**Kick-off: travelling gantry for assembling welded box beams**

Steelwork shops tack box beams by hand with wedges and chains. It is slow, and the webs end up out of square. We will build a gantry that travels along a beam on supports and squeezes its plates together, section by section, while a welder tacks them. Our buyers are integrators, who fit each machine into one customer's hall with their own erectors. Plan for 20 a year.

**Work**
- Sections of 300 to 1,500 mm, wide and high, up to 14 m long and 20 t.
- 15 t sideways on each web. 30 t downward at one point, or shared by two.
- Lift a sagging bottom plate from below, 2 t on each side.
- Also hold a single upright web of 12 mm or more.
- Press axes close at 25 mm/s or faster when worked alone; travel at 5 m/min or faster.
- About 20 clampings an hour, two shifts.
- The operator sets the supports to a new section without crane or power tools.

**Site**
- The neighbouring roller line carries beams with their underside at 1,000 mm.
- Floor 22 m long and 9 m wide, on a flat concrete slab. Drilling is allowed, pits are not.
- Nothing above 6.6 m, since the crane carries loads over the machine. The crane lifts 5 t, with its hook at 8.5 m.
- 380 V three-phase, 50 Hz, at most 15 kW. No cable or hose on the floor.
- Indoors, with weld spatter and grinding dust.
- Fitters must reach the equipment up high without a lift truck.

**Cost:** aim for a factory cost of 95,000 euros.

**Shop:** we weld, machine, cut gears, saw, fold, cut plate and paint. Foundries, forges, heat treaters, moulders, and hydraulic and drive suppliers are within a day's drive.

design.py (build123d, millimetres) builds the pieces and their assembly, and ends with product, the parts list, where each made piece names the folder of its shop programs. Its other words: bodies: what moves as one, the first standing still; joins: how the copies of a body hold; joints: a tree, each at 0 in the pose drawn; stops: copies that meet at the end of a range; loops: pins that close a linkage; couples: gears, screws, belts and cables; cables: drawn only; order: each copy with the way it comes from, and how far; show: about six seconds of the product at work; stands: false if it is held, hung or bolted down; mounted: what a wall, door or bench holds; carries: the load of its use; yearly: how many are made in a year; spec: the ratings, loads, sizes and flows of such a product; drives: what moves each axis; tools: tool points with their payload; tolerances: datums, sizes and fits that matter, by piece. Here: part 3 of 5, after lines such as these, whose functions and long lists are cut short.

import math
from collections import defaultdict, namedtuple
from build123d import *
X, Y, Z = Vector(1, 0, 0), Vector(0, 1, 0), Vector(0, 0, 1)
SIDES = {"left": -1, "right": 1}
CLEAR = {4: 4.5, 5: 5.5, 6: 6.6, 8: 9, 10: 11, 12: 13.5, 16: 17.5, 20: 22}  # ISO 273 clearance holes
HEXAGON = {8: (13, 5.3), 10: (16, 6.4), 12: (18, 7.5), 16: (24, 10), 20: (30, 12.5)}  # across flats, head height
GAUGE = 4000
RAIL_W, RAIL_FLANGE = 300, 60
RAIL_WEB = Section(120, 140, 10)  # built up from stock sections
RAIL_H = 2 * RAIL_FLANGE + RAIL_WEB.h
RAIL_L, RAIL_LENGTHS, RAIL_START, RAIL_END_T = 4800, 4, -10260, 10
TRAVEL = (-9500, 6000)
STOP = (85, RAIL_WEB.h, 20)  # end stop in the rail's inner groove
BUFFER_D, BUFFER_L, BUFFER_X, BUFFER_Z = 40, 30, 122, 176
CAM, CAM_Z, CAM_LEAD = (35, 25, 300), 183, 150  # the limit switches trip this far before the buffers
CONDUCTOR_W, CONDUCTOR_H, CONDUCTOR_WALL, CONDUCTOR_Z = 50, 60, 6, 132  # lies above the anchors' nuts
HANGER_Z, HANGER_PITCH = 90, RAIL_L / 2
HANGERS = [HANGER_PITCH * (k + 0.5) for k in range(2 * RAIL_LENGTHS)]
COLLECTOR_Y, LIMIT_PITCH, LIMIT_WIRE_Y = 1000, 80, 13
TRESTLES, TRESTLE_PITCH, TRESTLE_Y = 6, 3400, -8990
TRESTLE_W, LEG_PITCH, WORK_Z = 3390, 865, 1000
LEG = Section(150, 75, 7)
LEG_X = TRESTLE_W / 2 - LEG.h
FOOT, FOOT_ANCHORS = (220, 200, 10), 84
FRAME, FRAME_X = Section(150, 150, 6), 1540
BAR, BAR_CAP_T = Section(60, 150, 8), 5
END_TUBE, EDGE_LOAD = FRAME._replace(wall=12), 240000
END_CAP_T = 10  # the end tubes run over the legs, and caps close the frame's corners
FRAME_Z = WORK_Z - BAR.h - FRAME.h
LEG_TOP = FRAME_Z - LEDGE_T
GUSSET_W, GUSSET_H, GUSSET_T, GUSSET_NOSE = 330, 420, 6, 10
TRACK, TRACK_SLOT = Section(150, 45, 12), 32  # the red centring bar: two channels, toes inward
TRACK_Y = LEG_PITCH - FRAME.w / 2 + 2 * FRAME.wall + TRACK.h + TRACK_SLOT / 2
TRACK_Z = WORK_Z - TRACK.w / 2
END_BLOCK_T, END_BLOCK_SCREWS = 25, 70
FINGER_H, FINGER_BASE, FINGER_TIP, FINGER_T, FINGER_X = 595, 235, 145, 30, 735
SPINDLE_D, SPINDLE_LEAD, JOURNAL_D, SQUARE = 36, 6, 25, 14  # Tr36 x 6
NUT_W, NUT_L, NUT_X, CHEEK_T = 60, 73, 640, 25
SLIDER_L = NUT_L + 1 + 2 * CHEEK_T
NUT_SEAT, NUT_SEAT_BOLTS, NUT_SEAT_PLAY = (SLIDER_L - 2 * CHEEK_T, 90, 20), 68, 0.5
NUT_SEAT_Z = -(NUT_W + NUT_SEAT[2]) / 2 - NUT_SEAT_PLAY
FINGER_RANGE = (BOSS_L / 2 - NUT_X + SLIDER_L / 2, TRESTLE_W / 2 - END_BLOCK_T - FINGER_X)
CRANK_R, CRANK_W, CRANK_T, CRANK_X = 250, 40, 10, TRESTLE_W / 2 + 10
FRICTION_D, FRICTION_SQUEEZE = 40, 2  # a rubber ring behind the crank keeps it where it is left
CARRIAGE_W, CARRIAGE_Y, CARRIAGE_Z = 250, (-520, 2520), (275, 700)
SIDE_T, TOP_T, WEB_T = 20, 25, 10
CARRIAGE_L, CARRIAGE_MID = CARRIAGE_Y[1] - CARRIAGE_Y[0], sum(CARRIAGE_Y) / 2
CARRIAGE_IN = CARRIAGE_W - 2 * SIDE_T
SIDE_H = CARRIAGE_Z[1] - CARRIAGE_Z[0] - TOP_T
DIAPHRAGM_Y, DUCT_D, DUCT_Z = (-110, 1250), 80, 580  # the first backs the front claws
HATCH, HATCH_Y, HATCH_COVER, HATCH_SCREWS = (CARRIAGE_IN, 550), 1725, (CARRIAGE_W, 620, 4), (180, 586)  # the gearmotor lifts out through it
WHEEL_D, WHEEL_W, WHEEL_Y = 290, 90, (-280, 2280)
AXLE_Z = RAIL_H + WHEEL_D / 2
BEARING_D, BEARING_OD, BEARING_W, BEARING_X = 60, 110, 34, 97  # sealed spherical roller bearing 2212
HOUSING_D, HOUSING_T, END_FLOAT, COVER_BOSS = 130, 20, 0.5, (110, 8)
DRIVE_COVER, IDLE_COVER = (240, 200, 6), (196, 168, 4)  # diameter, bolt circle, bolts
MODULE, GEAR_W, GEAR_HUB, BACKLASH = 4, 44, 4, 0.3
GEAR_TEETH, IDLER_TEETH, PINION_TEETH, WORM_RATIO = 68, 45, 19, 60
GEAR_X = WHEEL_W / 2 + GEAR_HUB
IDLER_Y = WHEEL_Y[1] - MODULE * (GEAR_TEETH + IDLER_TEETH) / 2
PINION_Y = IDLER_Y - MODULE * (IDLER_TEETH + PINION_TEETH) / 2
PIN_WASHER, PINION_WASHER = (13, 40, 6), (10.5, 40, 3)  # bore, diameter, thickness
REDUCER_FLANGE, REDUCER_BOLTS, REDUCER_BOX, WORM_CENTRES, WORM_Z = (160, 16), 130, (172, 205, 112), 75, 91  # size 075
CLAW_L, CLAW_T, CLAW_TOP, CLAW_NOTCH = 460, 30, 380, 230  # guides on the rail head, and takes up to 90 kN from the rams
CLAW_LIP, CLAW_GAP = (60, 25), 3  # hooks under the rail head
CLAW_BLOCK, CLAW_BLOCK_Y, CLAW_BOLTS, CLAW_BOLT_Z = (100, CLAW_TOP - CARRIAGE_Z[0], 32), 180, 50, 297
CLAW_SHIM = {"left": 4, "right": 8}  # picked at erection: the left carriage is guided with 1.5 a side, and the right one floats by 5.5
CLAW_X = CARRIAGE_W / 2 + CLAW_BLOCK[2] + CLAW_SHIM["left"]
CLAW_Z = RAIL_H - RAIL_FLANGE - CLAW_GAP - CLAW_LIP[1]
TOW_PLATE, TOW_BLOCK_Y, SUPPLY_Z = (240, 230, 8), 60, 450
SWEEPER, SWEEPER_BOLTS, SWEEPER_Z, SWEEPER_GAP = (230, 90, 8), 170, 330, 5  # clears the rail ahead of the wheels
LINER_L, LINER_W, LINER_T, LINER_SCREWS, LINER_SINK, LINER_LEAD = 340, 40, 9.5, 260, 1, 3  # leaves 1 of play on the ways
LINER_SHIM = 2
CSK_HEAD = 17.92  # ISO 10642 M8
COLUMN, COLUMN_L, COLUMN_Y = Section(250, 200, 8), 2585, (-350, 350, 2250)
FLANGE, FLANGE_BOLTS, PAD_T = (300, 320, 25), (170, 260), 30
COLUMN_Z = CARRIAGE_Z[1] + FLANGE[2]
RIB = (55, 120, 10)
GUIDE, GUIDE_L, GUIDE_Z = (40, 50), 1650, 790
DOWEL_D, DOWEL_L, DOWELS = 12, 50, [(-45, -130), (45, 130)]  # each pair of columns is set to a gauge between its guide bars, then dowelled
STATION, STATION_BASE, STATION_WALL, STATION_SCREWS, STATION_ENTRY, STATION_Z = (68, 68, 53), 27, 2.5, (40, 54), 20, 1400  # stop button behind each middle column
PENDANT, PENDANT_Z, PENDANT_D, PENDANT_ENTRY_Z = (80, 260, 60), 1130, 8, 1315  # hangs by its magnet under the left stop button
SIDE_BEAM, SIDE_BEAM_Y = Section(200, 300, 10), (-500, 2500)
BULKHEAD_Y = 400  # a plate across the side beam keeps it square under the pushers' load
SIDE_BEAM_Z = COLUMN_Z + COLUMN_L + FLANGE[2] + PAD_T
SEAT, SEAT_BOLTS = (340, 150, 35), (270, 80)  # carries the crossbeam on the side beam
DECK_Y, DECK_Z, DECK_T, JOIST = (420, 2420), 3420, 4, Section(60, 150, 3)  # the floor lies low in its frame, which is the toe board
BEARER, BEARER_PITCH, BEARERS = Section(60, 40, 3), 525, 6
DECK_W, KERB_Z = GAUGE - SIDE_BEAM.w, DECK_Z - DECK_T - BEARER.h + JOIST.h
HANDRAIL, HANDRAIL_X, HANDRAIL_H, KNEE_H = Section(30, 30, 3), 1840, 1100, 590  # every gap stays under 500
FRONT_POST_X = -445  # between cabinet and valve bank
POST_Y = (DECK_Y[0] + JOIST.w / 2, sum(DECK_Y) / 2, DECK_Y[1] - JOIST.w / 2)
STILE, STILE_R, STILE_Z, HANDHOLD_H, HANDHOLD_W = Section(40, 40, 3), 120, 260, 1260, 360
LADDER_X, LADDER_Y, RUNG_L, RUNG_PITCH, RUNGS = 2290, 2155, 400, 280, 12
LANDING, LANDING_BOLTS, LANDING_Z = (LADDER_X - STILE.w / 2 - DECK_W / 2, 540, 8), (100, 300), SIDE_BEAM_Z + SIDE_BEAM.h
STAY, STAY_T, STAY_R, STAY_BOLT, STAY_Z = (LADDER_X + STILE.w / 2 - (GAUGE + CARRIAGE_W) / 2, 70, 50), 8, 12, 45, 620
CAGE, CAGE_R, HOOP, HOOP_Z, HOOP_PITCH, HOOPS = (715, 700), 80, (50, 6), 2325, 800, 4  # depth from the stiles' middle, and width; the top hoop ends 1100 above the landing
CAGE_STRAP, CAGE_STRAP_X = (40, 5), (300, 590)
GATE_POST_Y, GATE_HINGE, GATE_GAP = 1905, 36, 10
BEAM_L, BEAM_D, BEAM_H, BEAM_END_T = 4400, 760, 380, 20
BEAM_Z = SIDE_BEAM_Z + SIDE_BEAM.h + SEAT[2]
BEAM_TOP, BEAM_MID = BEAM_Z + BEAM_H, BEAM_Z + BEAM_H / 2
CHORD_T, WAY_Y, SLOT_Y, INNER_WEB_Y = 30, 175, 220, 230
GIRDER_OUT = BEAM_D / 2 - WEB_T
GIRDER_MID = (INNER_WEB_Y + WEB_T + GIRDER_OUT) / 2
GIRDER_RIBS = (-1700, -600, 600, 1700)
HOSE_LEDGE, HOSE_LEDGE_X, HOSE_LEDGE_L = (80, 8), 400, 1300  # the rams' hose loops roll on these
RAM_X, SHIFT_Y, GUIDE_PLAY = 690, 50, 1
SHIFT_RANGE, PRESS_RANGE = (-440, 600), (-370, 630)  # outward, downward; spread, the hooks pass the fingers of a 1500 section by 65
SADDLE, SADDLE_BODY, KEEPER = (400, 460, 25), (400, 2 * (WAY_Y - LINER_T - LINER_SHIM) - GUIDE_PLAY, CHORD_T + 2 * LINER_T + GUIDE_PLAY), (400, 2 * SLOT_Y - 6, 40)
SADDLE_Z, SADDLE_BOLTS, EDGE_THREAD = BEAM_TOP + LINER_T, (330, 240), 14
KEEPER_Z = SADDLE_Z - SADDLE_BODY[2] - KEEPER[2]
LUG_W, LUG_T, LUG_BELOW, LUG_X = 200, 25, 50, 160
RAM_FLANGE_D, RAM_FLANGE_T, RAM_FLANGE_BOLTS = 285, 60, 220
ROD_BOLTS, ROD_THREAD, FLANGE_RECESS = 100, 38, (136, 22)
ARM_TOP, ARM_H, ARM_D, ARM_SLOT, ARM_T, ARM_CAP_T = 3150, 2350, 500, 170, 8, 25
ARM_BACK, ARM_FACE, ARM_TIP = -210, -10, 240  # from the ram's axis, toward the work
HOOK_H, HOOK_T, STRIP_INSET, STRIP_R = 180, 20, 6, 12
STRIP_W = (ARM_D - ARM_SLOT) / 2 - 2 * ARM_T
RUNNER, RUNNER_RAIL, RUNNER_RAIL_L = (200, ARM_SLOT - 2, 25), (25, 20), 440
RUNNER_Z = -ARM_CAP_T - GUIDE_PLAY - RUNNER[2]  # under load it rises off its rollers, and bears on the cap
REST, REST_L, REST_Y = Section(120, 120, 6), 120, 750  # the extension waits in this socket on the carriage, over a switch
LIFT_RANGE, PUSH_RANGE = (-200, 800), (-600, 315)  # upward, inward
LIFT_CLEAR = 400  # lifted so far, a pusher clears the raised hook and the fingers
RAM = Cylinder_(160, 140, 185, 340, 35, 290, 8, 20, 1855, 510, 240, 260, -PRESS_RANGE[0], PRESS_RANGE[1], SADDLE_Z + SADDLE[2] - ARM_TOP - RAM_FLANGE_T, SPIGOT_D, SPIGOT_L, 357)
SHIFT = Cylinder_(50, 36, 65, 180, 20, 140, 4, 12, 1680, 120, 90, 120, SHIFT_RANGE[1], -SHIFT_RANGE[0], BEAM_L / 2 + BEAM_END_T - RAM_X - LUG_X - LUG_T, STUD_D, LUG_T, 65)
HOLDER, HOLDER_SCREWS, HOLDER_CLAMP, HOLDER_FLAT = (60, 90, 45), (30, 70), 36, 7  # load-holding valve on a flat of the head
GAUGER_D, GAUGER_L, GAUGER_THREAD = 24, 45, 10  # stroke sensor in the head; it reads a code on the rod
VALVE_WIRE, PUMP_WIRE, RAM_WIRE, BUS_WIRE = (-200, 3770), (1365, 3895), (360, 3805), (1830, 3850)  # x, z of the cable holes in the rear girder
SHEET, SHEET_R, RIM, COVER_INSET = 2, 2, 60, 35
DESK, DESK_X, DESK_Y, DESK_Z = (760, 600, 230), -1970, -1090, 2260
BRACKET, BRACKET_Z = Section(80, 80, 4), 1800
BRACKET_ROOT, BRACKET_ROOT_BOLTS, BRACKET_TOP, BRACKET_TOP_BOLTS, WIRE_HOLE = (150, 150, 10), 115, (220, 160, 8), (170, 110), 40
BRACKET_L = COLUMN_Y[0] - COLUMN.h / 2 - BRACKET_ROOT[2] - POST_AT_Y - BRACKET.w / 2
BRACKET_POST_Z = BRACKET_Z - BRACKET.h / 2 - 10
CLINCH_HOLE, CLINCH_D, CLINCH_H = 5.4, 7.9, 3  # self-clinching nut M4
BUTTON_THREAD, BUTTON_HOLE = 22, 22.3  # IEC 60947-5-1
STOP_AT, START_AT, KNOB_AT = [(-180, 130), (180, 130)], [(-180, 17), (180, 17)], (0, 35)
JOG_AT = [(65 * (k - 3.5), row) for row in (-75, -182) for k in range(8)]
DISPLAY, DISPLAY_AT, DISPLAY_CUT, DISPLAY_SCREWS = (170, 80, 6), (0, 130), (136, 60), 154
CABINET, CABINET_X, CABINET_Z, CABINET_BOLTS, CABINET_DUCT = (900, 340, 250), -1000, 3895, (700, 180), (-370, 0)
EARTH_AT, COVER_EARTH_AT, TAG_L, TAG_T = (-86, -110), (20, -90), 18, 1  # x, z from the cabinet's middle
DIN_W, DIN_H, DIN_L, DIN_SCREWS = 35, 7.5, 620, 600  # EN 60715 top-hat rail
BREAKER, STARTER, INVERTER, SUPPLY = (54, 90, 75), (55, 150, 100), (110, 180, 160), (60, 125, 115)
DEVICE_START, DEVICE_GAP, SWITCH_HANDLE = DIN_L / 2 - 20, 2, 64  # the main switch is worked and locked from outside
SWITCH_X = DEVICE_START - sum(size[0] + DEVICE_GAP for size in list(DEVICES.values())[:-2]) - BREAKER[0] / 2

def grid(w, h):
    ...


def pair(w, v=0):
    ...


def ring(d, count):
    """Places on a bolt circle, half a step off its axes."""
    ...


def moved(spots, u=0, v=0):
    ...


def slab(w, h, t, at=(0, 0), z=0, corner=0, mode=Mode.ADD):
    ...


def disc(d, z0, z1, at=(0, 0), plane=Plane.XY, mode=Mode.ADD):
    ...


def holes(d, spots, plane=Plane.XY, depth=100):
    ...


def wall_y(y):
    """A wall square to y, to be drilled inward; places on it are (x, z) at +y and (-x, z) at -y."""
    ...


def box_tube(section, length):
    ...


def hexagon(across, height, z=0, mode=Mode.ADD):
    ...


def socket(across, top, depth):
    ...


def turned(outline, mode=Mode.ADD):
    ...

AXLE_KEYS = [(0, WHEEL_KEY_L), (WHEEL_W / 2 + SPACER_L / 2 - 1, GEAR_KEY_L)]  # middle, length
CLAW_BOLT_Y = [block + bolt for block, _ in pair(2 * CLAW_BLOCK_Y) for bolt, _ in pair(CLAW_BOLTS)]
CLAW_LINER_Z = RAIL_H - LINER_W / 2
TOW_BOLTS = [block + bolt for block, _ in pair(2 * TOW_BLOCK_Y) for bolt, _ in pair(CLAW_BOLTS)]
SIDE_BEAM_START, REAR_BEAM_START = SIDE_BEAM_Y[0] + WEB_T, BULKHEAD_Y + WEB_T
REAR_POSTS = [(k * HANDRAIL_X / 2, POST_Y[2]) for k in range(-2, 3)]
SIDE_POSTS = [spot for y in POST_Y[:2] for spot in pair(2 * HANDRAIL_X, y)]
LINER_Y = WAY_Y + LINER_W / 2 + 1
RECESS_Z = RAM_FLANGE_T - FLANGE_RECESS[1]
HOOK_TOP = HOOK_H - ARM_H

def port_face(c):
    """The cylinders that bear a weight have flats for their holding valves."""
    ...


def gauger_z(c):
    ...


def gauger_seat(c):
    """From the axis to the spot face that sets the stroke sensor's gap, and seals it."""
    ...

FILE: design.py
# ---------------------------------------------------------------- control box and cabinet


def tray(w, h, depth):
    """Four walls folded back from a rim, whose front is z = 0."""
    bend = SHEET + SHEET_R
    for plane, across, along in ((Plane.XZ, w, h), (Plane.YZ, h, w)):
        with BuildSketch(plane) as cut:
            RectangleRounded(across, 2 * depth, bend, align=(Align.CENTER, Align.MIN))
            with Locations((0, depth)):
                RectangleRounded(across - 2 * SHEET, 2 * (depth - SHEET), SHEET_R, mode=Mode.SUBTRACT)
            with Locations((0, depth - SHEET)):
                Rectangle(across, 2 * depth, align=(Align.CENTER, Align.MIN), mode=Mode.SUBTRACT)
        extrude(cut.sketch, along / 2 - bend, both=True)
    slab(w - 2 * RIM, h - 2 * RIM, SHEET, corner=10, mode=Mode.SUBTRACT)
    holes(CLINCH_HOLE, cover_screws(w, h))


def cover_screws(w, h):
    inset = RIM + COVER_INSET
    return [(x, y) for x in (-(w - inset) / 2, 0, (w - inset) / 2) for y in (-(h - inset) / 2, (h - inset) / 2)]


DESK_FLOOR_BOLTS = moved(grid(*BRACKET_TOP_BOLTS), v=DESK[2] / 2)


def make_desk_body():
    with BuildPart() as body:
        tray(*DESK)
        holes(CLEAR[8], DESK_FLOOR_BOLTS, wall_y(-DESK[1] / 2), SHEET)
        holes(WIRE_HOLE, [(0, DESK[2] / 2)], wall_y(-DESK[1] / 2), SHEET)
    return body.part


def make_desk_back():
    with BuildPart() as back:
        slab(*DESK[:2], SHEET, corner=SHEET + SHEET_R)
        holes(CLINCH_HOLE, pair(DIN_SCREWS))
    return back.part


def make_desk_panel():
    with BuildPart() as panel:
        slab(DESK[0] - 2 * COVER_INSET, DESK[1] - 2 * COVER_INSET, SHEET, corner=6)
        holes(CLEAR[4], cover_screws(*DESK[:2]))
        holes(BUTTON_HOLE, [*STOP_AT, *START_AT, KNOB_AT, *JOG_AT])
        slab(DISPLAY_CUT[0] + 1, DISPLAY_CUT[1] + 1, SHEET, DISPLAY_AT, mode=Mode.SUBTRACT)
        holes(CLINCH_HOLE, moved(pair(DISPLAY_SCREWS), *DISPLAY_AT))
    return panel.part


def make_bracket_root():
    with BuildPart() as root:
        slab(*BRACKET_ROOT, corner=10)
        holes(CLEAR[8], grid(BRACKET_ROOT_BOLTS, BRACKET_ROOT_BOLTS))
        holes(WIRE_HOLE, [(0, 0)])
    return root.part


def make_bracket_arm():
    with BuildPart() as arm:
        box_tube(BRACKET, BRACKET_L)
    return arm.part


def make_bracket_post():
    with BuildPart() as post:
        box_tube(BRACKET, DESK_Z - DESK[1] / 2 - BRACKET_TOP[2] - BRACKET_POST_Z)
        holes(WIRE_HOLE + 10, [(0, BRACKET_Z - BRACKET_POST_Z)], wall_y(BRACKET.h / 2), BRACKET.wall)
    return post.part


def make_bracket_cap():
    with BuildPart() as cap:
        slab(BRACKET.w - 2, BRACKET.h - 2, BRACKET.wall, corner=2 * BRACKET.wall - 1)
    return cap.part


def make_bracket_top():
    with BuildPart() as top:
        slab(*BRACKET_TOP, corner=10)
        holes(8, grid(*BRACKET_TOP_BOLTS))
        holes(WIRE_HOLE, [(0, 0)])
    return top.part


def make_button(head, height, stem=0):
    """An operator for a 22 mm hole; a mushroom has a stem under its head."""
    with BuildPart() as button:
        disc(head, stem, height)
        fillet(button.edges().sort_by(Axis.Z)[-1], min(8, height / 5))
        disc(29.5, 0, stem + 1)
        disc(BUTTON_THREAD, -16, 0)
    return button.part


def make_contact_block():
    with BuildPart() as block:
        disc(29, -16, 0)
        slab(30, 40, 34, z=-50)
        disc(BUTTON_THREAD, -15, 0, mode=Mode.SUBTRACT)
    return block.part


def make_display_case():
    with BuildPart() as case:
        slab(*DISPLAY, corner=3)
        slab(*DISPLAY_CUT, 40, z=-40)
        slab(*DISPLAY_CUT, 2, z=DISPLAY[2] - 3, mode=Mode.SUBTRACT)
        slab(DISPLAY_CUT[0] - 4, DISPLAY_CUT[1] - 4, 1, z=DISPLAY[2] - 1, mode=Mode.SUBTRACT)
        holes(CLEAR[4], pair(DISPLAY_SCREWS))
    return case.part


def make_display_glass():
    with BuildPart() as glass:
        slab(*DISPLAY_CUT, 2, z=DISPLAY[2] - 3)
    return glass.part


def make_cabinet_body():
    with BuildPart() as body:
        tray(*CABINET)
    return body.part


def make_cabinet_back():
    with BuildPart() as back:
        slab(*CABINET[:2], SHEET, corner=SHEET + SHEET_R)
        holes(CLINCH_HOLE, pair(DIN_SCREWS))
        holes(CLEAR[8], grid(*CABINET_BOLTS))
        holes(CLEAR[5], [EARTH_AT])
        holes(DUCT_D, [CABINET_DUCT])
    return back.part


def make_cabinet_cover():
    with BuildPart() as cover:
        slab(CABINET[0] - 2 * COVER_INSET, CABINET[1] - 2 * COVER_INSET, SHEET, corner=6)
        holes(CLEAR[4], cover_screws(*CABINET[:2]))
        holes(5, [COVER_EARTH_AT])
        holes(BUTTON_HOLE, [(SWITCH_X, 0)])
    return cover.part


def make_switch_handle():
    """Its shaft reaches the main switch."""
    with BuildPart() as handle:
        slab(SWITCH_HANDLE, SWITCH_HANDLE, 12, corner=8)
        slab(14, SWITCH_HANDLE - 6, 34, corner=6)
        disc(BUTTON_THREAD, -12, 0)
        slab(6, 6, CABINET[2] - DIN_H - BREAKER[2], z=DIN_H + BREAKER[2] - CABINET[2])
    return handle.part


def make_earth_stud():
    with BuildPart() as stud:
        disc(5, 0, 12)
    return stud.part


def make_earth_tag():
    with BuildPart() as tag:
        disc(10, 0, TAG_T)
        slab(TAG_L - 4, 4, TAG_T, (TAG_L / 2 + 2, 0))
        slab(10, 5, 5, (TAG_L - 5, 0))  # crimped barrel
        holes(5.3, [(0, 0)])
    return tag.part


def make_din_rail():
    with BuildPart() as rail:
        slab(DIN_L, DIN_W - 8, DIN_H)
        slab(DIN_L, DIN_W, 1, z=DIN_H - 1)
        slab(DIN_L, DIN_W - 10, DIN_H, z=1, mode=Mode.SUBTRACT)
        holes(CLEAR[4], pair(DIN_SCREWS))
    return rail.part


def make_module(size):
    """A device that clips on the top-hat rail, with a row of terminals above and below its face."""
    w, h, depth = size
    with BuildPart() as module:
        slab(w, h, 0.7 * depth, z=DIN_H)
        slab(w, 0.6 * h, depth, z=DIN_H)
        slab(w, DIN_W + 3, 3, z=DIN_H - 3)
        slab(w, DIN_W + 0.1, 1.05, z=DIN_H - 1.05, mode=Mode.SUBTRACT)
        slab(w, DIN_W - 1.2, 3, z=DIN_H - 3, mode=Mode.SUBTRACT)
    return module.part


# ---------------------------------------------------------------- fasteners


def make_bolt(d, length):
    with BuildPart() as bolt:
        hexagon(*HEXAGON[d])
        disc(d, -length, 0)
    return bolt.part


def make_cap_screw(d, length, head, key):
    with BuildPart() as screw:
        disc(head, 0, d)
        disc(d, -length, 0)
        socket(key, d, 0.55 * d)
    return screw.part


def make_liner_screw():
    with BuildPart() as screw:
        turned([(0, 0), (CSK_HEAD / 2, 0), (4, 4 - CSK_HEAD / 2), (4, -20), (0, -20)])
        socket(5, 0, 3.5)
    return screw.part


def make_dowel():
    with BuildPart() as dowel:
        disc(DOWEL_D, 0, DOWEL_L)
        chamfer(dowel.edges().filter_by(GeomType.CIRCLE), 1.2)
    return dowel.part


def make_nut(d, across, height, insert=0):
    with BuildPart() as nut:
        hexagon(across, height)
        disc(0.9 * across, 0, height + insert)
        holes(d, [(0, 0)])
    return nut.part


def make_clinch_nut():
    """Its knurled shank is pressed into the sheet, which lies below z = 0."""
    with BuildPart() as nut:
        disc(CLINCH_D, 0, CLINCH_H)
        disc(CLINCH_HOLE + 0.08, -0.7 * SHEET, 0)
        disc(4, -SHEET, CLINCH_H, mode=Mode.SUBTRACT)
    return nut.part


def make_washer(bore, outside, t):
    with BuildPart() as washer:
        disc(outside, 0, t)
        holes(bore, [(0, 0)])
    return washer.part


# ---------------------------------------------------------------- where each copy stands, and in which order it is fitted

places, bodies, joins = defaultdict(list), defaultdict(list, ground=[]), []
joints, stops, loops, couples, drives, mounted, tools, carries, loads = [], [], [], [], [], [], [], [], []


def at(x=0, y=0, z=0, up=Z, along=None):
    """A piece's place: its origin, and the ways that its z and x point."""
    return Plane((x, y, z), x_dir=(Y if up.X else X) if along is None else along, z_dir=up).location


def on(place, spots, z=0):
    return [place * Pos(u, v, z) for u, v in spots]


def facing(place):
    return (place * Pos(0, 0, 1)).position - place.position


def join(kind, copies, others):
    """Joins pair by pair; a shorter list goes round again."""
    joins.extend([copies[k % len(copies)], others[k % len(others)], kind] for k in range(max(len(copies), len(others))))

class Stage:
    """A run of assembly steps on one body, with places counted from one origin."""

    def __init__(self, name, body, origin=Location()):
        self.name, self.body, self.origin, self.steps = name, body, origin, []

    def turn(self, way):
        return [round(v, 3) for v in (self.origin * Pos(way)).position - self.origin.position]

    def copy(self, piece, spots, body=None):
        names = []
        for spot in spots if isinstance(spots, list) else [spots]:
            places[piece].append(self.origin * spot)
            names.append(f"{piece}-{len(places[piece])}")
        bodies[body or self.body].extend(names)
        return names

    def step(self, names, *moves):
        """The moves lead from the place outward."""
        if len(moves) > 1:
            self.steps.append({"put": names, "path": [self.turn(move) for move in moves]})
        else:
            self.steps.append({"put": names, **({"from": self.turn(moves[0].normalized()), "travel": moves[0].length} if moves else {})})
        return names

    def put(self, piece, spots, *moves, weld=(), body=None):
        names = self.step(self.copy(piece, spots, body), *moves)
        for others in weld:
            join("weld", names, others)
        return names

    def screw(self, piece, spots, travel=60):
        return self.put(piece, spots, facing(spots[0]) * travel)

    def fit(self, stage, *moves):
        self.steps.append({"group": stage.name, "steps": stage.steps})
        self.step([f"@{stage.name}"], *moves)

    def sub(self, name, origin=Location(), body=None):
        return Stage(f"{self.name} {name}", body or self.body, self.origin * origin)

    def clinch(self, sheet, back, spots):
        """Presses nuts into a sheet from behind."""
        join("press", self.put("Clinch nut", [back * Pos(u, v) * Rot(180, 0, 0) for u, v in spots], facing(back) * -300), sheet)

    def line(self, spots, plate=0):
        """Screws bronze liners to a plate, and grease nipples into its back if its thickness is given."""
        self.put("Liner", spots, facing(spots[0]) * 80)
        self.screw("Liner screw", [screw for spot in spots for screw in on(spot, pair(LINER_SCREWS), LINER_T - LINER_SINK)], 80)
        if plate:
            self.screw("Grease nipple", [spot * Pos(0, 0, -plate) * Rot(180, 0, 0) for spot in spots], 30)

    def line_edges(self, spots):
        """Screws a shimmed liner to each edge of a slide."""
        for spot in spots:
            self.put("Liner shim", spot, facing(spot) * 80)
            self.line([spot * Pos(0, 0, LINER_SHIM)])


def slide(name, base, at_, axis, span, ends, **more):
    joints.append({"name": name, "type": "slide", "on": base, "moves": name, "at": list(at_), "axis": list(axis), "range": list(span), **more})
    stops.extend({"joint": name, "at": end, "between": between} for end, between in zip(span, ends))


def hinge(name, base, at_, axis, **more):
    joints.append({"name": name, "type": "hinge", "on": base, "moves": name, "at": list(at_), "axis": list(axis), **more})


def cylinder(stage, name, place, fixed, moving):
    """The parts of one bought cylinder."""
    names = [stage.copy(f"{name} {part}", place, fixed)[0] for part in ("barrel", "gland", "wiper", "rod seal")]
    return names + [stage.copy(f"{name} {part}", place, moving)[0] for part in ("rod", "piston seal", "wear band")]


def fit_sensor(c, place, *moves):
    """Screws a stroke sensor into a cylinder's head; gives the place of its two sockets."""
    seat = place * at(0, -gauger_seat(c), gauger_z(c), -Y)
    site.put("Stroke sensor", seat, facing(seat) * ((c.head - c.rod) / 2 + 2), *moves)
    return (seat * Pos(0, 0, GAUGER_L)).position


def fit_holder(name, c, place, e, *moves):
    """Screws a holding valve to the flat on one side of a cylinder's head."""
    seat = place * at(e * port_face(c), 0, -c.port, e * X, e * Y)
    site.put(name, seat, *moves)
    site.screw("Holder screw", on(seat, grid(*HOLDER_SCREWS), HOLDER_CLAMP), 80)


def driven(joint, base, at_, axis, span, parts, push, speed, extends=True, **more):
    """A slide that its cylinder moves, and ends: the piston meets the cap or the stop tube."""
    barrel, gland, rod = parts[0], parts[1], parts[4]
    slide(joint, base, at_, axis, span, [[rod, barrel], [rod, gland]][:: 1 if extends else -1], **more)
    drives.append({"joint": joint, "by": [barrel, rod], "rated": push, "peak": push, "speed": speed, "brake": True})  # a load-holding valve is its brake


site = Stage("site", "ground")
heads, buffers, claws, sockets, cords, head_flanges = {}, {}, {}, {}, {}, []


def lay_rail(side, s):
    rail = Stage(f"{side} rail", "ground", at(s * GAUGE / 2))
    feet = webs = head = None
    for y in (RAIL_START + k * RAIL_L for k in range(RAIL_LENGTHS)):
        feet = rail.put("Rail foot", at(0, y, RAIL_FLANGE, Y), *[Z * 400] * bool(feet), weld=[feet] * bool(feet))
        webs = rail.put("Rail web", at(0, y + RAIL_L * (s > 0), RAIL_H / 2, -s * Y, s * X), Z * 300, weld=[feet] + [webs] * bool(webs))
        head = rail.put("Rail head", at(0, y, RAIL_H - RAIL_FLANGE / 2, Y), Z * 200, weld=[webs] + [head] * bool(head))
        mounted.extend(feet)
        heads.setdefault(side, []).append((webs, head))
    ends = ((-1, RAIL_START, heads[side][0], TRAVEL[0], WHEEL_Y[0]), (1, RAIL_START + RAIL_LENGTHS * RAIL_L, heads[side][-1], TRAVEL[1], WHEEL_Y[1]))
    for e, y, (web, head), travel, wheel in ends:
        rail.put("Rail end", at(0, y, RAIL_H / 2, e * Y), e * Y * 100, weld=[web, head])
        face = travel + wheel + e * (CLAW_L / 2 + BUFFER_L)
        rail.put("Rail stop", at(-s * (RAIL_WEB.w + STOP[0]) / 2, face + (e - s) * STOP[2] / 2, RAIL_H / 2, s * Y, -s * X), -s * X * 200, weld=[web])
        if side == "left":
            trip = travel + COLLECTOR_Y + e * (LIMIT_PITCH - CAM_LEAD)
            rail.put("Limit cam", at((RAIL_WEB.w + CAM[0]) / 2, trip, CAM_Z, e * Y), X * 200, weld=[web])
    for e, _, _, travel, wheel in ends:
        face = travel + wheel + e * (CLAW_L / 2 + BUFFER_L)
        buffers[side, e] = rail.put("Buffer", at(-s * BUFFER_X, face, BUFFER_Z, -e * Y), -e * Y * 30, -s * X * 200)[0]
    if side == "left":
        place = at(RAIL_WEB.w / 2, RAIL_START, CONDUCTOR_Z, Y)
        unit = rail.copy("Conductor housing", place) + rail.copy("Conductor bar", on(place, [(CONDUCTOR_WALL, 11 * (k - 1.5)) for k in range(4)]))
        rail.step(unit + rail.copy("Collector", at(RAIL_WEB.w / 2, COLLECTOR_Y, CONDUCTOR_Z, Y), "collector"), X * 200)
        rail.screw("Bolt M8x16", [at(RAIL_WEB.w / 2 + CONDUCTOR_WALL, RAIL_START + y, HANGER_Z, X) for y in HANGERS], 200)
    site.fit(rail, *[Z * 500] * bool(site.steps))


def stand_trestle(n):
    trestle = Stage(f"trestle {n}", "ground", at(0, TRESTLE_Y + (n - 1) * TRESTLE_PITCH))
    rows = (-LEG_PITCH, 0, LEG_PITCH)
    legs = [(s, y) for y in rows for s in (-1, 1)]
    # The frame is welded from the top down; all joints are fillet welds.
    middle = trestle.put("Middle tube", at(-FRAME_X - FRAME.w / 2, 0, FRAME_Z + FRAME.h / 2, X))
    sides = trestle.put("Side tube", [at(s * FRAME_X, e * FRAME.w / 2, FRAME_Z + FRAME.h / 2, e * Y) for e in (-1, 1) for s in (-1, 1)], Z * 200, weld=[middle])
    half = FRAME_X + FRAME.w / 2 - END_CAP_T
    ends = trestle.put("End tube", [at(-half, y, FRAME_Z + FRAME.h / 2, X) for y in rows[::2]], Z * 200, weld=[sides[::2], sides[1::2]])
    for s in (-1, 1):
        trestle.put("End tube cap", [at(s * half, y, FRAME_Z + FRAME.h / 2, s * X) for y in rows[::2]], s * X * 100, weld=[ends])
    ledges = trestle.put("Trestle ledge", [at(s * (TRESTLE_W / 2 + FRAME_X - FRAME.w / 2) / 2, 0, LEG_TOP) for s in (-1, 1)], -Z * 100, weld=[sides, ends[:1], ends[1:], middle])
    inner = trestle.put("Trestle leg", [at(s * LEG_X, y, FOOT[2], Z, s * Y) for s, y in legs], -Z * 100, weld=[ledges])
    outer = trestle.put("Trestle leg", [at(s * LEG_X, y, FOOT[2], Z, -s * Y) for s, y in legs], -Z * 700, weld=[ledges, inner])
    mounted.extend(trestle.put("Trestle foot", [at(s * LEG_X, y) for s, y in legs], -Z * 100, weld=[inner, outer]))
    for k, s in enumerate((-1, 1)):
        trestle.put("Cross gusset", [at(s * (LEG_X - LEG.wall), y - s * GUSSET_T / 2, LEG_TOP, s * Y, -s * X) for y in rows], -s * X * 200, weld=[inner[k::2], [ends[0], middle[0], ends[1]]])
        braces = ((0, 1), (1, -1), (1, 1), (2, -1))
        trestle.put("Side gusset", [at(s * LEG_X - e * GUSSET_T / 2, rows[row] + e * LEG.w / 2, LEG_TOP, e * X, e * Y) for row, e in braces], s * X * 200,
                    weld=[[inner[2 * row + k] for row, _ in braces], [ledges[k]]])
    bar_y = [y - FRAME.w / 2 + 2 * FRAME.wall + BAR.w / 2 for y in rows[:2]]
    edge = trestle.put("Edge bar", at(-TRESTLE_W / 2, bar_y[0], WORK_Z - BAR.h / 2, X), Z * 200, weld=[ends[:1]])
    bar = trestle.put("Work bar", at(BAR_CAP_T - TRESTLE_W / 2, bar_y[1], WORK_Z - BAR.h / 2, X), Z * 200, weld=[middle])
    for s in (-1, 1):
        trestle.put("Work bar cap", at(s * (TRESTLE_W / 2 - BAR_CAP_T), bar_y[1], WORK_Z - BAR.h / 2, s * X), s * X * 100, weld=[bar])
    back = TRACK.h + TRACK_SLOT / 2
    tracks = trestle.put("Track", [at(-TRESTLE_W / 2, TRACK_Y + e * back, TRACK_Z, X, e * Z) for e in (-1, 1)], Z * 200, weld=[ends[1:]])
    if n == 1:
        carries.append({"on": edge + bar, "newtons": 175000})  # half of the rams' 30 t, and of the shortest beam
        carries.extend({"on": row, "newtons": EDGE_LOAD} for row in (edge, tracks))  # pressing at a beam's end

    centring, turn = trestle.sub("centring", at(0, TRACK_Y, TRACK_Z)), f"centring {n}"
    spindle = centring.copy("Spindle", at(up=X, along=-Z), turn)
    nuts = {side: centring.copy("Spindle nut", at(s * NUT_X, up=X), f"finger {n} {side}") for side, s in SIDES.items()}
    centring.step(spindle + nuts["left"] + nuts["right"])
    fingers = {}
    for side, s in SIDES.items():
        slider = centring.sub(f"{side} finger", at(s * NUT_X), f"finger {n} {side}")
        finger = slider.put("Finger", at(0, s * FINGER_T / 2, 0, -s * Y, s * X))
        cheeks = slider.put("Finger cheek", [at(e * s * (SLIDER_L - CHEEK_T) / 2 - CHEEK_T / 2, up=X) for e in (-1, 1)], -Z * 100, weld=[finger])
        fingers[side] = cheeks[0], finger[0]
        centring.fit(slider, Z * 200)
        centring.put("Nut seat", at(s * NUT_X, 0, NUT_SEAT_Z - NUT_SEAT[2] / 2), Y * 150, body=slider.body)
        for e in (-1, 1):
            centring.put("Bolt M8x40", on(at(s * NUT_X + e * SLIDER_L / 2, 0, NUT_SEAT_Z, e * X), pair(NUT_SEAT_BOLTS)), e * X * 60, body=slider.body)
    trestle.fit(centring, X * (TRESTLE_W + 100))
    origin = trestle.origin.position + Vector(0, TRACK_Y, TRACK_Z)
    hinge(turn, "ground", origin, X, range=[v * 360 / SPINDLE_LEAD for v in FINGER_RANGE])
    spindle_joint = joints[-1]
    for side, s in SIDES.items():
        bearing = trestle.sub(f"{side} bearing", at(0, TRACK_Y, TRACK_Z))
        block = bearing.put("End block", at(s * (TRESTLE_W - END_BLOCK_T) / 2 - END_BLOCK_T / 2, up=X, along=-Z))
        join("press", bearing.put("Spindle bush", at(s * (TRESTLE_W / 2 - END_BLOCK_T), up=-s * X), -s * X * 40), block)
        trestle.fit(bearing, s * X * 150)
        name = f"finger {n} {side}"
        slide(name, "ground", origin + s * X * NUT_X, s * X, FINGER_RANGE, [[fingers[side][0], spindle[0]], [fingers[side][1], block[0]]])
        couples.append({"follows": name, "drive": turn, "ratio": SPINDLE_LEAD / 360, "between": nuts[side] + spindle, "unit": True})
    for e in (-1, 1):
        trestle.screw("Bolt M10x25", on(at(0, TRACK_Y + e * back, TRACK_Z, e * Y), grid(TRESTLE_W - END_BLOCK_T, END_BLOCK_SCREWS)))
    friction = trestle.put("Friction ring", at((TRESTLE_W - FRICTION_SQUEEZE) / 2, TRACK_Y, TRACK_Z, X), X * 100)
    crank = trestle.sub("crank", at(CRANK_X, TRACK_Y, TRACK_Z), turn)
    arm = crank.put("Crank", at(up=X, along=-Z))
    handle = at(CRANK_T, 0, -CRANK_R, X)
    crank.step(crank.copy("Handle pin", handle) + crank.copy("Crank handle", handle, f"grip {n}"), X * 50)
    hinge(f"grip {n}", turn, (crank.origin * handle).position, X)
    trestle.fit(crank, X * 100)
    spindle_joint["holds_by"] = friction + arm
    trestle.put("Crank nut", at(CRANK_X + CRANK_T, TRACK_Y, TRACK_Z, X), X * 100, body=turn)
    site.fit(trestle, Z * 1700)


def run_carriage(side, s):
    carriage = Stage(f"{side} carriage", "travel", at(s * GAUGE / 2))
    inside, outside, middle = CARRIAGE_IN / 2, CARRIAGE_W / 2, CARRIAGE_Z[0] + SIDE_H / 2
    top = carriage.put("Carriage top", at(0, CARRIAGE_MID, CARRIAGE_Z[1] - TOP_T))
    motor_side = carriage.put("Motor side", at(-outside, CARRIAGE_MID, AXLE_Z, X), -Z * 100, weld=[top])
    ribs = carriage.put("Carriage diaphragm", [at(0, y, middle, Y, -X) for y in DIAPHRAGM_Y], X * 300, weld=[top, motor_side])
    gear_side = carriage.put("Supply side" if side == "left" else "Gear side", at(inside, CARRIAGE_MID, AXLE_Z, X), X * 100, weld=[top, ribs])
    for e, y in zip((-1, 1), CARRIAGE_Y):
        carriage.put("Carriage end", at(0, y - e * WEB_T, middle, e * Y, -e * X), e * Y * 100, weld=[top, motor_side, gear_side])
    carriage.put("Extension rest", at(0, REST_Y, CARRIAGE_Z[1]), Z * 100, weld=[top])
    for e, plate in ((-1, motor_side), (1, gear_side)):
        ys = [y + off for y in WHEEL_Y for off in (-CLAW_BLOCK_Y, CLAW_BLOCK_Y)] + [COLLECTOR_Y - TOW_BLOCK_Y, COLLECTOR_Y + TOW_BLOCK_Y] * (side == "left" and e > 0)
        carriage.put("Claw block", [at(e * outside, y, CLAW_BOLT_Z, e * X, e * Y) for y in ys], e * X * 100, weld=[plate])
    for e, y in zip((-1, 1), CARRIAGE_Y):
        sweeper = at(0, y, SWEEPER_Z, e * Y, -e * X)
        carriage.put("Rail sweeper", sweeper, e * Y * 100)
        carriage.screw("Bolt M10x20", on(sweeper, pair(SWEEPER_BOLTS), SWEEPER[2]))
    carriage.screw("Rest switch", [at(0, REST_Y, CARRIAGE_Z[1] - TOP_T, -Z)], 500)

    idler = carriage.sub("idler", at(GEAR_X, IDLER_Y, AXLE_Z), f"idler {side}")
    idler_gear = idler.put("Idler gear", at(up=X, along=-Y))
    join("press", idler.put("Idler bush", at(up=X), X * 80), idler_gear)
    carriage.fit(idler, -Z * 400)
    carriage.put("Idler pin", at(0, IDLER_Y, AXLE_Z, X), -X * 300)
    carriage.put("Pin washer", at(outside, IDLER_Y, AXLE_Z, X), X * 60)
    carriage.screw("Bolt M12x25", [at(outside + PIN_WASHER[2], IDLER_Y, AXLE_Z, X)])

    motor, place = carriage.sub("gearmotor", at(0, PINION_Y, AXLE_Z), f"pinion {side}"), at(-inside, up=X)
    fixed = [motor.copy(f"Gearmotor {part}", place, "travel")[0] for part in ("case", "stator", "brake")]
    rotor, output = motor.copy("Gearmotor rotor", place, f"rotor {side}"), motor.copy("Gearmotor output", place)
    motor.step(fixed + rotor + output)
    pinion = motor.put("Pinion", at(GEAR_X, up=X, along=-Y), X * 80)
    motor.put("Pinion washer", at(GEAR_X + GEAR_W, up=X), X * 60)
    motor.screw("Bolt M10x20", [at(GEAR_X + GEAR_W + PINION_WASHER[2], up=X)])
    carriage.fit(motor, -Y * 30, Z * 500)
    carriage.screw("Bolt M10x35", on(at(-outside, PINION_Y, AXLE_Z, -X), ring(REDUCER_BOLTS, 4)), 80)

    for end, y, cover, housing in zip(("front", "rear"), WHEEL_Y, (IDLE_COVER, DRIVE_COVER), ("Idle housing", "Drive housing")):
        name, axis = f"{end} wheel {side}", lambda x, up=X, along=Y: at(x, y, AXLE_Z, up, along)
        wheel = carriage.put("Wheel", axis(-WHEEL_W / 2), -Z * 400, body=name)
        if end == "rear":
            gear = carriage.put("Axle gear", axis(WHEEL_W / 2), Y * 15, -Z * 400, body=name)
        else:
            carriage.put("Axle spacer", axis(WHEEL_W / 2), -Z * 400, body=name)
        shaft = carriage.sub(f"{end} axle", body=name)
        axle = shaft.put("Axle", axis(0))
        for key, (x, _) in list(zip(("Wheel key", "Gear key"), AXLE_KEYS))[: 1 + (end == "rear")]:
            join("press", shaft.put(key, axis(x), Y * 40), axle)
        carriage.fit(shaft, -X * 350)
        join("press", wheel + (gear if end == "rear" else []), axle)
        for e in (-1, 1):
            inner = carriage.copy("Bearing inner ring", axis(e * BEARING_X, e * X), name)
            carriage.step(inner + carriage.copy("Bearing outer ring", axis(e * BEARING_X, e * X)), e * X * 120)
            join("press", inner, axle)
            carriage.put(housing, axis(e * outside, e * X, Z), e * X * 120)
            carriage.screw("Bolt M12x40", on(axis(e * outside, e * X, Z), ring(*cover[1:]), HOUSING_T), 80)
        hinge(name, "travel", (s * GAUGE / 2, y, AXLE_Z), X)
        couples.append({"follows": name, "drive": "travel", "between": wheel + heads[side][int((y - RAIL_START) // RAIL_L)][1], "friction": True})
    hatch = at(0, HATCH_Y, CARRIAGE_Z[1])
    carriage.put("Hatch cover", hatch, Z * 60)
    carriage.screw("Bolt M8x16", on(hatch, grid(*HATCH_SCREWS), HATCH_COVER[2]))
    site.fit(carriage, Z * 1500)

    x = s * GAUGE / 2
    hinge(f"idler {side}", "travel", (x, IDLER_Y, AXLE_Z), X)
    hinge(f"pinion {side}", "travel", (x, PINION_Y, AXLE_Z), X)
    hinge(f"rotor {side}", "travel", (x - inside + WORM_Z, PINION_Y, AXLE_Z + WORM_CENTRES), Y)
    couples.append({"follows": f"idler {side}", "drive": f"rear wheel {side}", "ratio": -GEAR_TEETH / IDLER_TEETH, "between": idler_gear + gear})
    couples.append({"follows": f"pinion {side}", "drive": f"idler {side}", "ratio": -IDLER_TEETH / PINION_TEETH, "between": pinion + idler_gear})
    couples.append({"follows": f"rotor {side}", "drive": f"pinion {side}", "ratio": WORM_RATIO, "between": rotor + output, "unit": True})

    shim_name, seat = "Guide shim" if side == "left" else "Float shim", outside + CLAW_BLOCK[2]
    claw_x = seat + CLAW_SHIM[side]
    for e in (-1, 1):
        site.put(shim_name, [at(x + e * seat, y + off, CLAW_BOLT_Z, e * X, e * Y) for y in WHEEL_Y for off, _ in pair(2 * CLAW_BLOCK_Y)], e * X * 90, Z * 1500)
        for end, y in zip((-1, 1), WHEEL_Y):
            claw = Stage(f"{side} claw {e} {end}", "travel", at(x, y, 0, Z, e * X))
            plate = claw.put("Claw", at(claw_x, 0, AXLE_Z, X))
            claws[side, e, end] = claw.put("Claw lip", at(claw_x - CLAW_LIP[0] / 2, -CLAW_L / 2, CLAW_Z + CLAW_LIP[1] / 2, Y), -X * 100, weld=[plate])[0]
            claw.line([at(claw_x, 0, CLAW_LINER_Z, -X)], CLAW_T)
            site.fit(claw, e * X * 90, Z * 1500)
        site.screw("Bolt M16x60", [at(x + e * (claw_x + CLAW_T), y + off, CLAW_BOLT_Z, e * X) for y in WHEEL_Y for off in CLAW_BOLT_Y], 80)
    if side == "left":
        join("press", site.put("Supply grommet", at(x + outside, COLLECTOR_Y, SUPPLY_Z, X), X * 40, Z * 1500), gear_side)
        site.put(shim_name, [at(x + seat, COLLECTOR_Y + off, CLAW_BOLT_Z, X) for off, _ in pair(2 * TOW_BLOCK_Y)], X * 40, Z * 1500)
        tow = at(x + CLAW_X, COLLECTOR_Y, CLAW_BOLT_Z, X)
        site.put("Tow plate", tow, X * 40, Z * 1500)
        site.screw("Bolt M16x40", on(tow, [(y, 0) for y in TOW_BOLTS], TOW_PLATE[2]))
        site.screw("Limit switch", on(tow, pair(2 * LIMIT_PITCH, CAM_Z - CLAW_BOLT_Z), TOW_PLATE[2]), 75)
        pin = [x + CLAW_X + TOW_PLATE[2] / 2, COLLECTOR_Y, CONDUCTOR_Z]
        slide("collector", "ground", (x + (RAIL_WEB.w + CONDUCTOR_W) / 2, COLLECTOR_Y, CONDUCTOR_Z), Y, TRAVEL, [])
        loops.append({"between": ["travel", "collector"], "type": "slot", "at": pin, "axis": list(X), "along": list(Z)})
    return fixed[1], rotor[0]


def raise_columns(side, s):
    x, tubes = s * GAUGE / 2, []
    for k, (y, name) in enumerate(zip(COLUMN_Y, ("Desk column", "Pendant column", "Column") if side == "left" else ("Column", "Stop column", "Column"))):
        column = Stage(f"{side} column {k + 1}", "travel", at(x, y, 0, Z, -X if k else X))
        tube = column.put(name, at(z=COLUMN_Z))
        base = column.put("Column flange", at(z=COLUMN_Z, up=-Z), -Z * 100, weld=[tube])
        head_flanges.extend(column.put("Column flange", at(z=COLUMN_Z + COLUMN_L), Z * 100, weld=[tube]))
        column.put("Column rib", at(RIB[2] / 2, -COLUMN.h / 2, COLUMN_Z, -X, -Y), -Y * 100, weld=[tube, base])
        if k < 2:
            column.put("Guide bar", at(0, (COLUMN.h + GUIDE[1]) / 2, GUIDE_Z), Y * 100, weld=[tube])
        site.fit(column, Z * 3000)
        for u, v in DOWELS:
            join("press", site.put("Dowel", at(x + u, y - v, COLUMN_Z - DOWEL_L), Z * 55, X * math.copysign(150, u), Z * 3000), base)
        tubes += tube
    for e in (-1, 1):
        spots = [(u, v) for u, v in grid(*FLANGE_BOLTS) if e * u > 0]
        site.put("Bolt M20x50", [bolt for y in COLUMN_Y for bolt in on(at(x, y, COLUMN_Z), spots)], Z * 60, e * X * 100, Z * 3000)
    back = lambda z: at(x, COLUMN_Y[1] + COLUMN.h / 2, z, Y, -X)
    station = back(STATION_Z)
    site.put("Station base", station, Y * 100)
    site.screw("Panel screw", on(station, grid(*STATION_SCREWS), STATION_WALL))
    site.step(site.copy("Station lid", station) + site.copy("Station button", station * Pos(0, 0, STATION[2])), Y * 100)
    if side == "left":
        join("press", site.put("Pendant grommet", back(PENDANT_ENTRY_Z), Y * 100), tubes[1:2])
        join("magnet", site.put("Pendant", back(PENDANT_Z), Y * 100), tubes[1:2])


def lift_on_top_frame():
    frame = Stage("top frame", "travel")
    beams, level = [], KERB_Z - JOIST.h / 2
    for side, s in SIDES.items():
        beam = frame.sub(f"{side} beam", at(s * GAUGE / 2))
        along = lambda y, e=1: at(0, y, SIDE_BEAM_Z + SIDE_BEAM.h / 2, e * Y)
        front = beam.put("Front side beam", along(SIDE_BEAM_START))
        bulkhead = beam.put("Side beam cap", along(BULKHEAD_Y), Y * 200, weld=[front])
        tube = beam.put("Rear side beam" if s < 0 else "Ladder side beam", along(REAR_BEAM_START), Y * 200, weld=[bulkhead])
        for e, y, end in zip((-1, 1), SIDE_BEAM_Y, (front, tube)):
            beam.put("Side beam cap", along(y - e * WEB_T, e), e * Y * 200, weld=[end])
        pads = beam.put("Column pad", [at(0, y, SIDE_BEAM_Z - PAD_T) for y in COLUMN_Y], -Z * 100)
        join("weld", pads[:2], front)
        join("weld", pads[1:], tube)
        beam.put("Beam seat", [at(0, e * GIRDER_MID, BEAM_Z - SEAT[2]) for e in (-1, 1)], Z * 100, weld=[front])
        frame.fit(beam, *[X * 300] * (s > 0))
        beams.append(tube)
        if s < 0:
            cross = frame.put("Deck beam", [at(-DECK_W / 2, y, level, X) for y in POST_Y[::2]], X * 200, weld=[tube])
            start, ends = DECK_Y[0] + JOIST.w, [cross[:1], cross[1:]]
            joists = frame.put("Deck joist", [at(x, start, level, Y) for x, _ in pair(2 * HANDRAIL_X)], Z * 400, weld=ends)
            bearers = frame.put("Deck bearer", [at((k - (BEARERS - 1) / 2) * BEARER_PITCH, start, DECK_Z - DECK_T - BEARER.h / 2, Y) for k in range(BEARERS)], Z * 400, weld=ends)
    join("weld", cross, beams[1])
    frame.put("Deck plate", at(0, POST_Y[1], DECK_Z - DECK_T), Z * 400, weld=[cross, joists, bearers])
    rear = frame.put("Handrail post", [at(x, y, KERB_Z) for x, y in REAR_POSTS], Z * 400, weld=[cross[1:]])
    flank = frame.put("Handrail post", [at(x, y, KERB_Z) for x, y in SIDE_POSTS], Z * 400, weld=[2 * cross[:1] + joists])
    gate_post = frame.put("Handrail post", at(HANDRAIL_X, GATE_POST_Y, KERB_Z), Z * 400, weld=[joists[1:]])
    front_post = frame.put("Handrail post", at(FRONT_POST_X, POST_Y[0], KERB_Z), Z * 400, weld=[cross[:1]])
    knee, top = DECK_Z + KNEE_H, DECK_Z + HANDRAIL_H - HANDRAIL.h / 2
    frame.put("Rear knee rail", [at(x + HANDRAIL.w / 2, y, knee, X) for x, y in REAR_POSTS[:-1]], Y * 200, weld=[rear[:-1], rear[1:]])
    frame.put("Side knee rail", [at(x, y + HANDRAIL.w / 2, knee, Y) for x, y in SIDE_POSTS[:3]], Z * 600, weld=[flank[:3], flank[2:] + rear[:1]])
    frame.put("Gate knee rail", at(HANDRAIL_X, POST_Y[1] + HANDRAIL.w / 2, knee, Y), Z * 600, weld=[flank[3:], gate_post])
    long_rail = frame.put("Rear handrail", at(-HANDRAIL_X - HANDRAIL.w / 2, POST_Y[2], top, X), Z * 100, weld=[rear])
    rails = frame.put("Side handrail", at(-HANDRAIL_X, POST_Y[0] - HANDRAIL.w / 2, top, Y), Z * 100, weld=[flank[::2], long_rail])
    rails = rails + frame.put("Gate handrail", at(HANDRAIL_X, POST_Y[0] - HANDRAIL.w / 2, top, Y), Z * 100, weld=[flank[1::2] + gate_post])
    frame.put("Front handrail", at(HANDRAIL.w / 2 - HANDRAIL_X, POST_Y[0], top, X), Z * 100, weld=[rails, front_post])
    gate = at(HANDRAIL_X, GATE_POST_Y + HANDRAIL.w / 2 + GATE_HINGE, knee - HANDRAIL.h / 2, Z, Y)
    barrel = frame.copy("Gate hinge", gate)
    frame.step(barrel + frame.copy("Gate", gate, "gate"), -X * 100, -Y * 60, Z * 700)
    join("weld", barrel, gate_post)
    hinge("gate", "travel", gate.position, Z, range=[0, 90])
    join("press", frame.put("Tube plug", [at(s * HANDRAIL_X, POST_Y[0] - HANDRAIL.w / 2, top, -Y) for s in (-1, 1)], -Y * 40), rails)
    join("press", frame.put("Tube plug", at(HANDRAIL_X, GATE_POST_Y + HANDRAIL.w / 2, top, Y), Y * 14, Z * 100), rails[1:])
    for s in (-1, 1):
        join("press", frame.put("Tube plug", at(s * (HANDRAIL_X + HANDRAIL.w / 2), POST_Y[2], top, s * X), s * X * 40), long_rail)
    site.fit(frame, Z * 500)
    tops = [at(x, y, COLUMN_Z + COLUMN_L) for x, _ in pair(GAUGE) for y in COLUMN_Y]
    for place, flange in zip(tops, head_flanges):
        join("press", site.put("Dowel", on(place, DOWELS), -Z * 60), [flange])
    site.screw("Bolt M20x50", [bolt for place in tops for bolt in on(place * Rot(180, 0, 0), grid(*FLANGE_BOLTS))])


def stand_ladder():
    ladder, landing = Stage("ladder", "travel", at(0, LADDER_Y)), at(GAUGE / 2, 0, LANDING_Z)
    stile = lambda e: at(LADDER_X, e * (RUNG_L + STILE.h) / 2, STILE_Z, -Y)
    first = ladder.put("Ladder stile", stile(-1))
    rungs = ladder.put("Ladder rung", [at(LADDER_X, -RUNG_L / 2, LANDING_Z + LANDING[2] - HANDRAIL.h / 2 - (k + 1) * RUNG_PITCH, Y) for k in range(RUNGS)], Y * 100, weld=[first])
    stiles = first + ladder.put("Ladder stile", stile(1), Y * 100, weld=[rungs])
    ladder.put("Landing", landing, -X * 500, weld=[stiles])
    stays = [at((GAUGE + CARRIAGE_W) / 2, e * (RUNG_L / 2 + STILE.h), STAY_Z - e * STAY[2] / 2, e * Z) for e in (-1, 1)]
    ladder.put("Ladder stay", stays, -X * 300, weld=[stiles])
    hoops = ladder.put("Cage hoop", [at(LADDER_X, 0, HOOP_Z + k * HOOP_PITCH) for k in range(HOOPS)], X * 300, weld=[stiles[:1], stiles[1:]])
    for e in (-1, 1):
        ladder.put("Cage strap", [at(LADDER_X + x, e * (CAGE[1] - CAGE_STRAP[1]) / 2, HOOP_Z) for x in CAGE_STRAP_X], -e * Y * 100, weld=[[hoop] for hoop in hoops])
    ladder.put("Cage strap", at(LADDER_X + CAGE[0] - CAGE_STRAP[1] / 2, 0, HOOP_Z, Z, Y), -X * 100, weld=[[hoop] for hoop in hoops])
    site.fit(ladder, X * 500)
    site.screw("Bolt M10x20", on(ladder.origin * landing, grid(*LANDING_BOLTS), LANDING[2]))
    site.screw("Bolt M10x25", [ladder.origin * stay * at(STAY_T, STAY_BOLT, STAY[2] / 2, X) for stay in stays], 250)


def lift_on_crossbeam():
    beam, webs, chords = Stage("crossbeam", "travel"), [], []
    for name, e in (("Front", -1), ("Rear", 1)):
        girder = beam.sub(f"{name.lower()} girder")
        web = girder.put(f"{name} web", at(0, e * (GIRDER_OUT + WEB_T / 2) + WEB_T / 2, BEAM_MID, -Y))
        top = girder.put("Top chord", at(-BEAM_L / 2, e * (GIRDER_OUT + WAY_Y) / 2, BEAM_TOP - CHORD_T / 2, X), -e * Y * 100, weld=[web])
        bottom = girder.put("Bottom chord", at(0, e * GIRDER_MID, BEAM_Z, Z, e * X), -e * Y * 300, weld=[web])
        girder.put("Girder diaphragm", [at(x - WEB_T / 2, e * GIRDER_MID, BEAM_MID, X) for x in GIRDER_RIBS], -e * Y * 300, weld=[web, top, bottom])
        girder.put(f"{name} inner web", at(0, e * (INNER_WEB_Y + WEB_T / 2) + WEB_T / 2, BEAM_MID, -Y), -e * Y * 100, weld=[top, bottom])
        girder.put("Hose ledge", [at(x, e * (SLOT_Y - HOSE_LEDGE[0] / 2), BEAM_Z + CHORD_T - HOSE_LEDGE[1] / 2, X) for x in (-HOSE_LEDGE_X - HOSE_LEDGE_L, HOSE_LEDGE_X)], -e * Y * 100, weld=[bottom])
        beam.fit(girder, *[Y * 300] * (e > 0))
        webs += web
        chords += top + bottom
        if e < 0:
            bridges = beam.put("Lift bridge", [at(x, 0, BEAM_TOP - CHORD_T) for x, _ in pair(GAUGE)], Y * 100, weld=[top])
    join("weld", bridges, top)
    for s in (-1, 1):
        beam.put("Beam end", at(s * (BEAM_L + BEAM_END_T) / 2 - BEAM_END_T / 2, 0, BEAM_MID, X), s * X * 100, weld=[webs, chords])
    site.fit(beam, Z * 1000)
    site.screw("Bolt M20x60", [bolt for x, y in grid(GAUGE, 2 * GIRDER_MID) for bolt in on(at(x, y, BEAM_Z - SEAT[2], -Z), grid(*SEAT_BOLTS))], 80)
    grommets = [at(x, INNER_WEB_Y, z, -Y) for along, z in (RAM_WIRE, BUS_WIRE) for x, _ in pair(2 * along)]
    join("press", site.put("Lead grommet", grommets, -Y * 120, Z * 400), ["Rear inner web-1"])

def hang_ram(side, s):
    shift, press, x = f"shift {side}", f"press {side}", s * RAM_X
    saddle = Stage(f"{side} saddle", shift, at(x))
    plate = saddle.put("Saddle plate", at(z=SADDLE_Z))
    saddle.put("Saddle body", at(z=SADDLE_Z - SADDLE_BODY[2]), -Z * 100, weld=[plate])
    saddle.line_edges([at(0, e * SADDLE_BODY[1] / 2, SADDLE_Z - SADDLE_BODY[2] / 2, e * Y) for e in (-1, 1)])
    saddle.line([at(0, e * LINER_Y, SADDLE_Z, -Z) for e in (-1, 1)], SADDLE[2])
    site.fit(saddle, Z * 600)
    keeper = Stage(f"{side} keeper", shift, at(x))
    plate = keeper.put("Saddle keeper", at(z=KEEPER_Z))
    keeper.put("Saddle lug", at(s * (LUG_X + LUG_T / 2) - LUG_T / 2, SHIFT_Y, BEAM_MID, X), -Z * 100, weld=[plate])
    keeper.line([at(0, e * LINER_Y, KEEPER_Z + KEEPER[2]) for e in (-1, 1)], KEEPER[2])
    site.fit(keeper, -X * x, -Z * 900, -Y * 1500)
    site.body = shift
    site.screw("Bolt M16x100", on(at(x, 0, SADDLE_Z + SADDLE[2]), grid(*SADDLE_BOLTS)), 400)

    site.body, place = "travel", at(s * (BEAM_L / 2 + BEAM_END_T), SHIFT_Y, BEAM_MID, s * X, -s * Z)
    parts = site.step(cylinder(site, "Shift", place, "travel", shift), s * X * 1500)
    site.screw("Bolt M12x40", on(place, ring(SHIFT.circle, SHIFT.bolts), SHIFT.flange_t))
    sockets[shift] = fit_sensor(SHIFT, place, Z * 400)
    driven(shift, "travel", (x, 0, BEAM_TOP), s * X, SHIFT_RANGE, parts, 7000, 50, extends=False)  # it pulls outward, at 75 bar

    site.body, place = shift, at(x, 0, SADDLE_Z + SADDLE[2])
    parts = site.step(cylinder(site, "Ram", place, shift, press), Z * 1400)
    site.screw("Ram screw", on(place, ring(RAM.circle, RAM.bolts), RAM.flange_t), 200)
    fit_holder("Counterbalance valve", RAM, place, s, s * X * 100, -Z * 500, -Y * 1000)
    sockets[press] = fit_sensor(RAM, place, s * X * 300, Y * 160, -Z * 500, -Y * 1000)
    driven(press, shift, (x, 0, ARM_TOP), -Z, PRESS_RANGE, parts, 301000, 29, after={f"lift {side}": LIFT_CLEAR, f"push {side}": PUSH_RANGE[0]})  # at 150 bar; it pulls 70 kN

    site.body = press
    flange = at(x, 0, ARM_TOP + RAM_FLANGE_T, -Z)
    site.put("Ram flange", flange, -Z * 100, -Y * 1000)
    site.screw("Flange screw", on(flange, ring(ROD_BOLTS, 8), RECESS_Z), 100)
    arm = Stage(f"{side} arm", press, at(x, 0, ARM_TOP, Z, -s * X))
    middle, level, strip_y = (ARM_TIP + ARM_BACK) / 2, HOOK_H / 2 - ARM_H, (ARM_D + ARM_SLOT) / 4
    sole = arm.put("Hook plate", at(middle, 0, -ARM_H))
    ribs = arm.put("Hook rib", [at(middle, e * (ARM_SLOT + ARM_T) / 2 + HOOK_T / 2, level, -Y) for e in (-1, 1)], Z * 100, weld=[sole])
    hook = arm.put("Hook plate", at(middle, 0, HOOK_TOP - HOOK_T), Z * 100, weld=[ribs])
    arm.put("Hook wall", [at(u, 0, level, X) for u in (ARM_BACK, ARM_TIP - ARM_T)], Y * 600, weld=[sole, hook])
    inner = arm.put("Arm inner plate", [at(0, e * (ARM_SLOT + ARM_T) / 2 + ARM_T / 2, 0, -Y) for e in (-1, 1)], Z * 100, weld=[hook])
    backs = arm.put("Arm back strip", [at(ARM_BACK + STRIP_INSET, e * strip_y, (HOOK_TOP - ARM_CAP_T) / 2, X) for e in (-1, 1)], -X * 100, weld=[inner, hook])
    faces = arm.put("Arm face strip", [at(0, e * strip_y + STRIP_W / 2, 0, -Y) for e in (-1, 1)], X * 500, weld=[inner, hook])
    outer = []
    for k, e in enumerate((-1, 1)):
        outer += arm.put("Arm outer plate", at(0, e * (ARM_D - ARM_T) / 2 + ARM_T / 2, 0, -Y), e * Y * 100, weld=[[backs[k]], [faces[k]], sole, hook])
    arm.put("Runner rail", [at(ARM_BACK, e * (ARM_SLOT - RUNNER_RAIL[0]) / 2, RUNNER_Z - GUIDE_PLAY - RUNNER_RAIL[1] / 2, X) for e in (-1, 1)], Z * 100, weld=[inner])
    cap = arm.put("Arm cap", at(z=-ARM_CAP_T), Z * 100, weld=[outer, inner, backs, faces])
    site.fit(arm, -Y * 720, Z * 5500)
    site.screw("Arm screw", on(at(x, 0, ARM_TOP), ring(RAM_FLANGE_BOLTS, 8), RAM_FLANGE_T), 100)
    tools.append({"on": hook[0], "at": [x - s * (ARM_TIP + ARM_FACE) / 2, 0, ARM_TOP + HOOK_TOP], "payload_kg": 2000})  # the hook, under the bottom plate
    loads.append({"on": hook[0], "newtons": 65000, "way": [0, 0, -1], "at": tools[-1]["at"]})
    hang_post(side, s, arm.origin, cap)
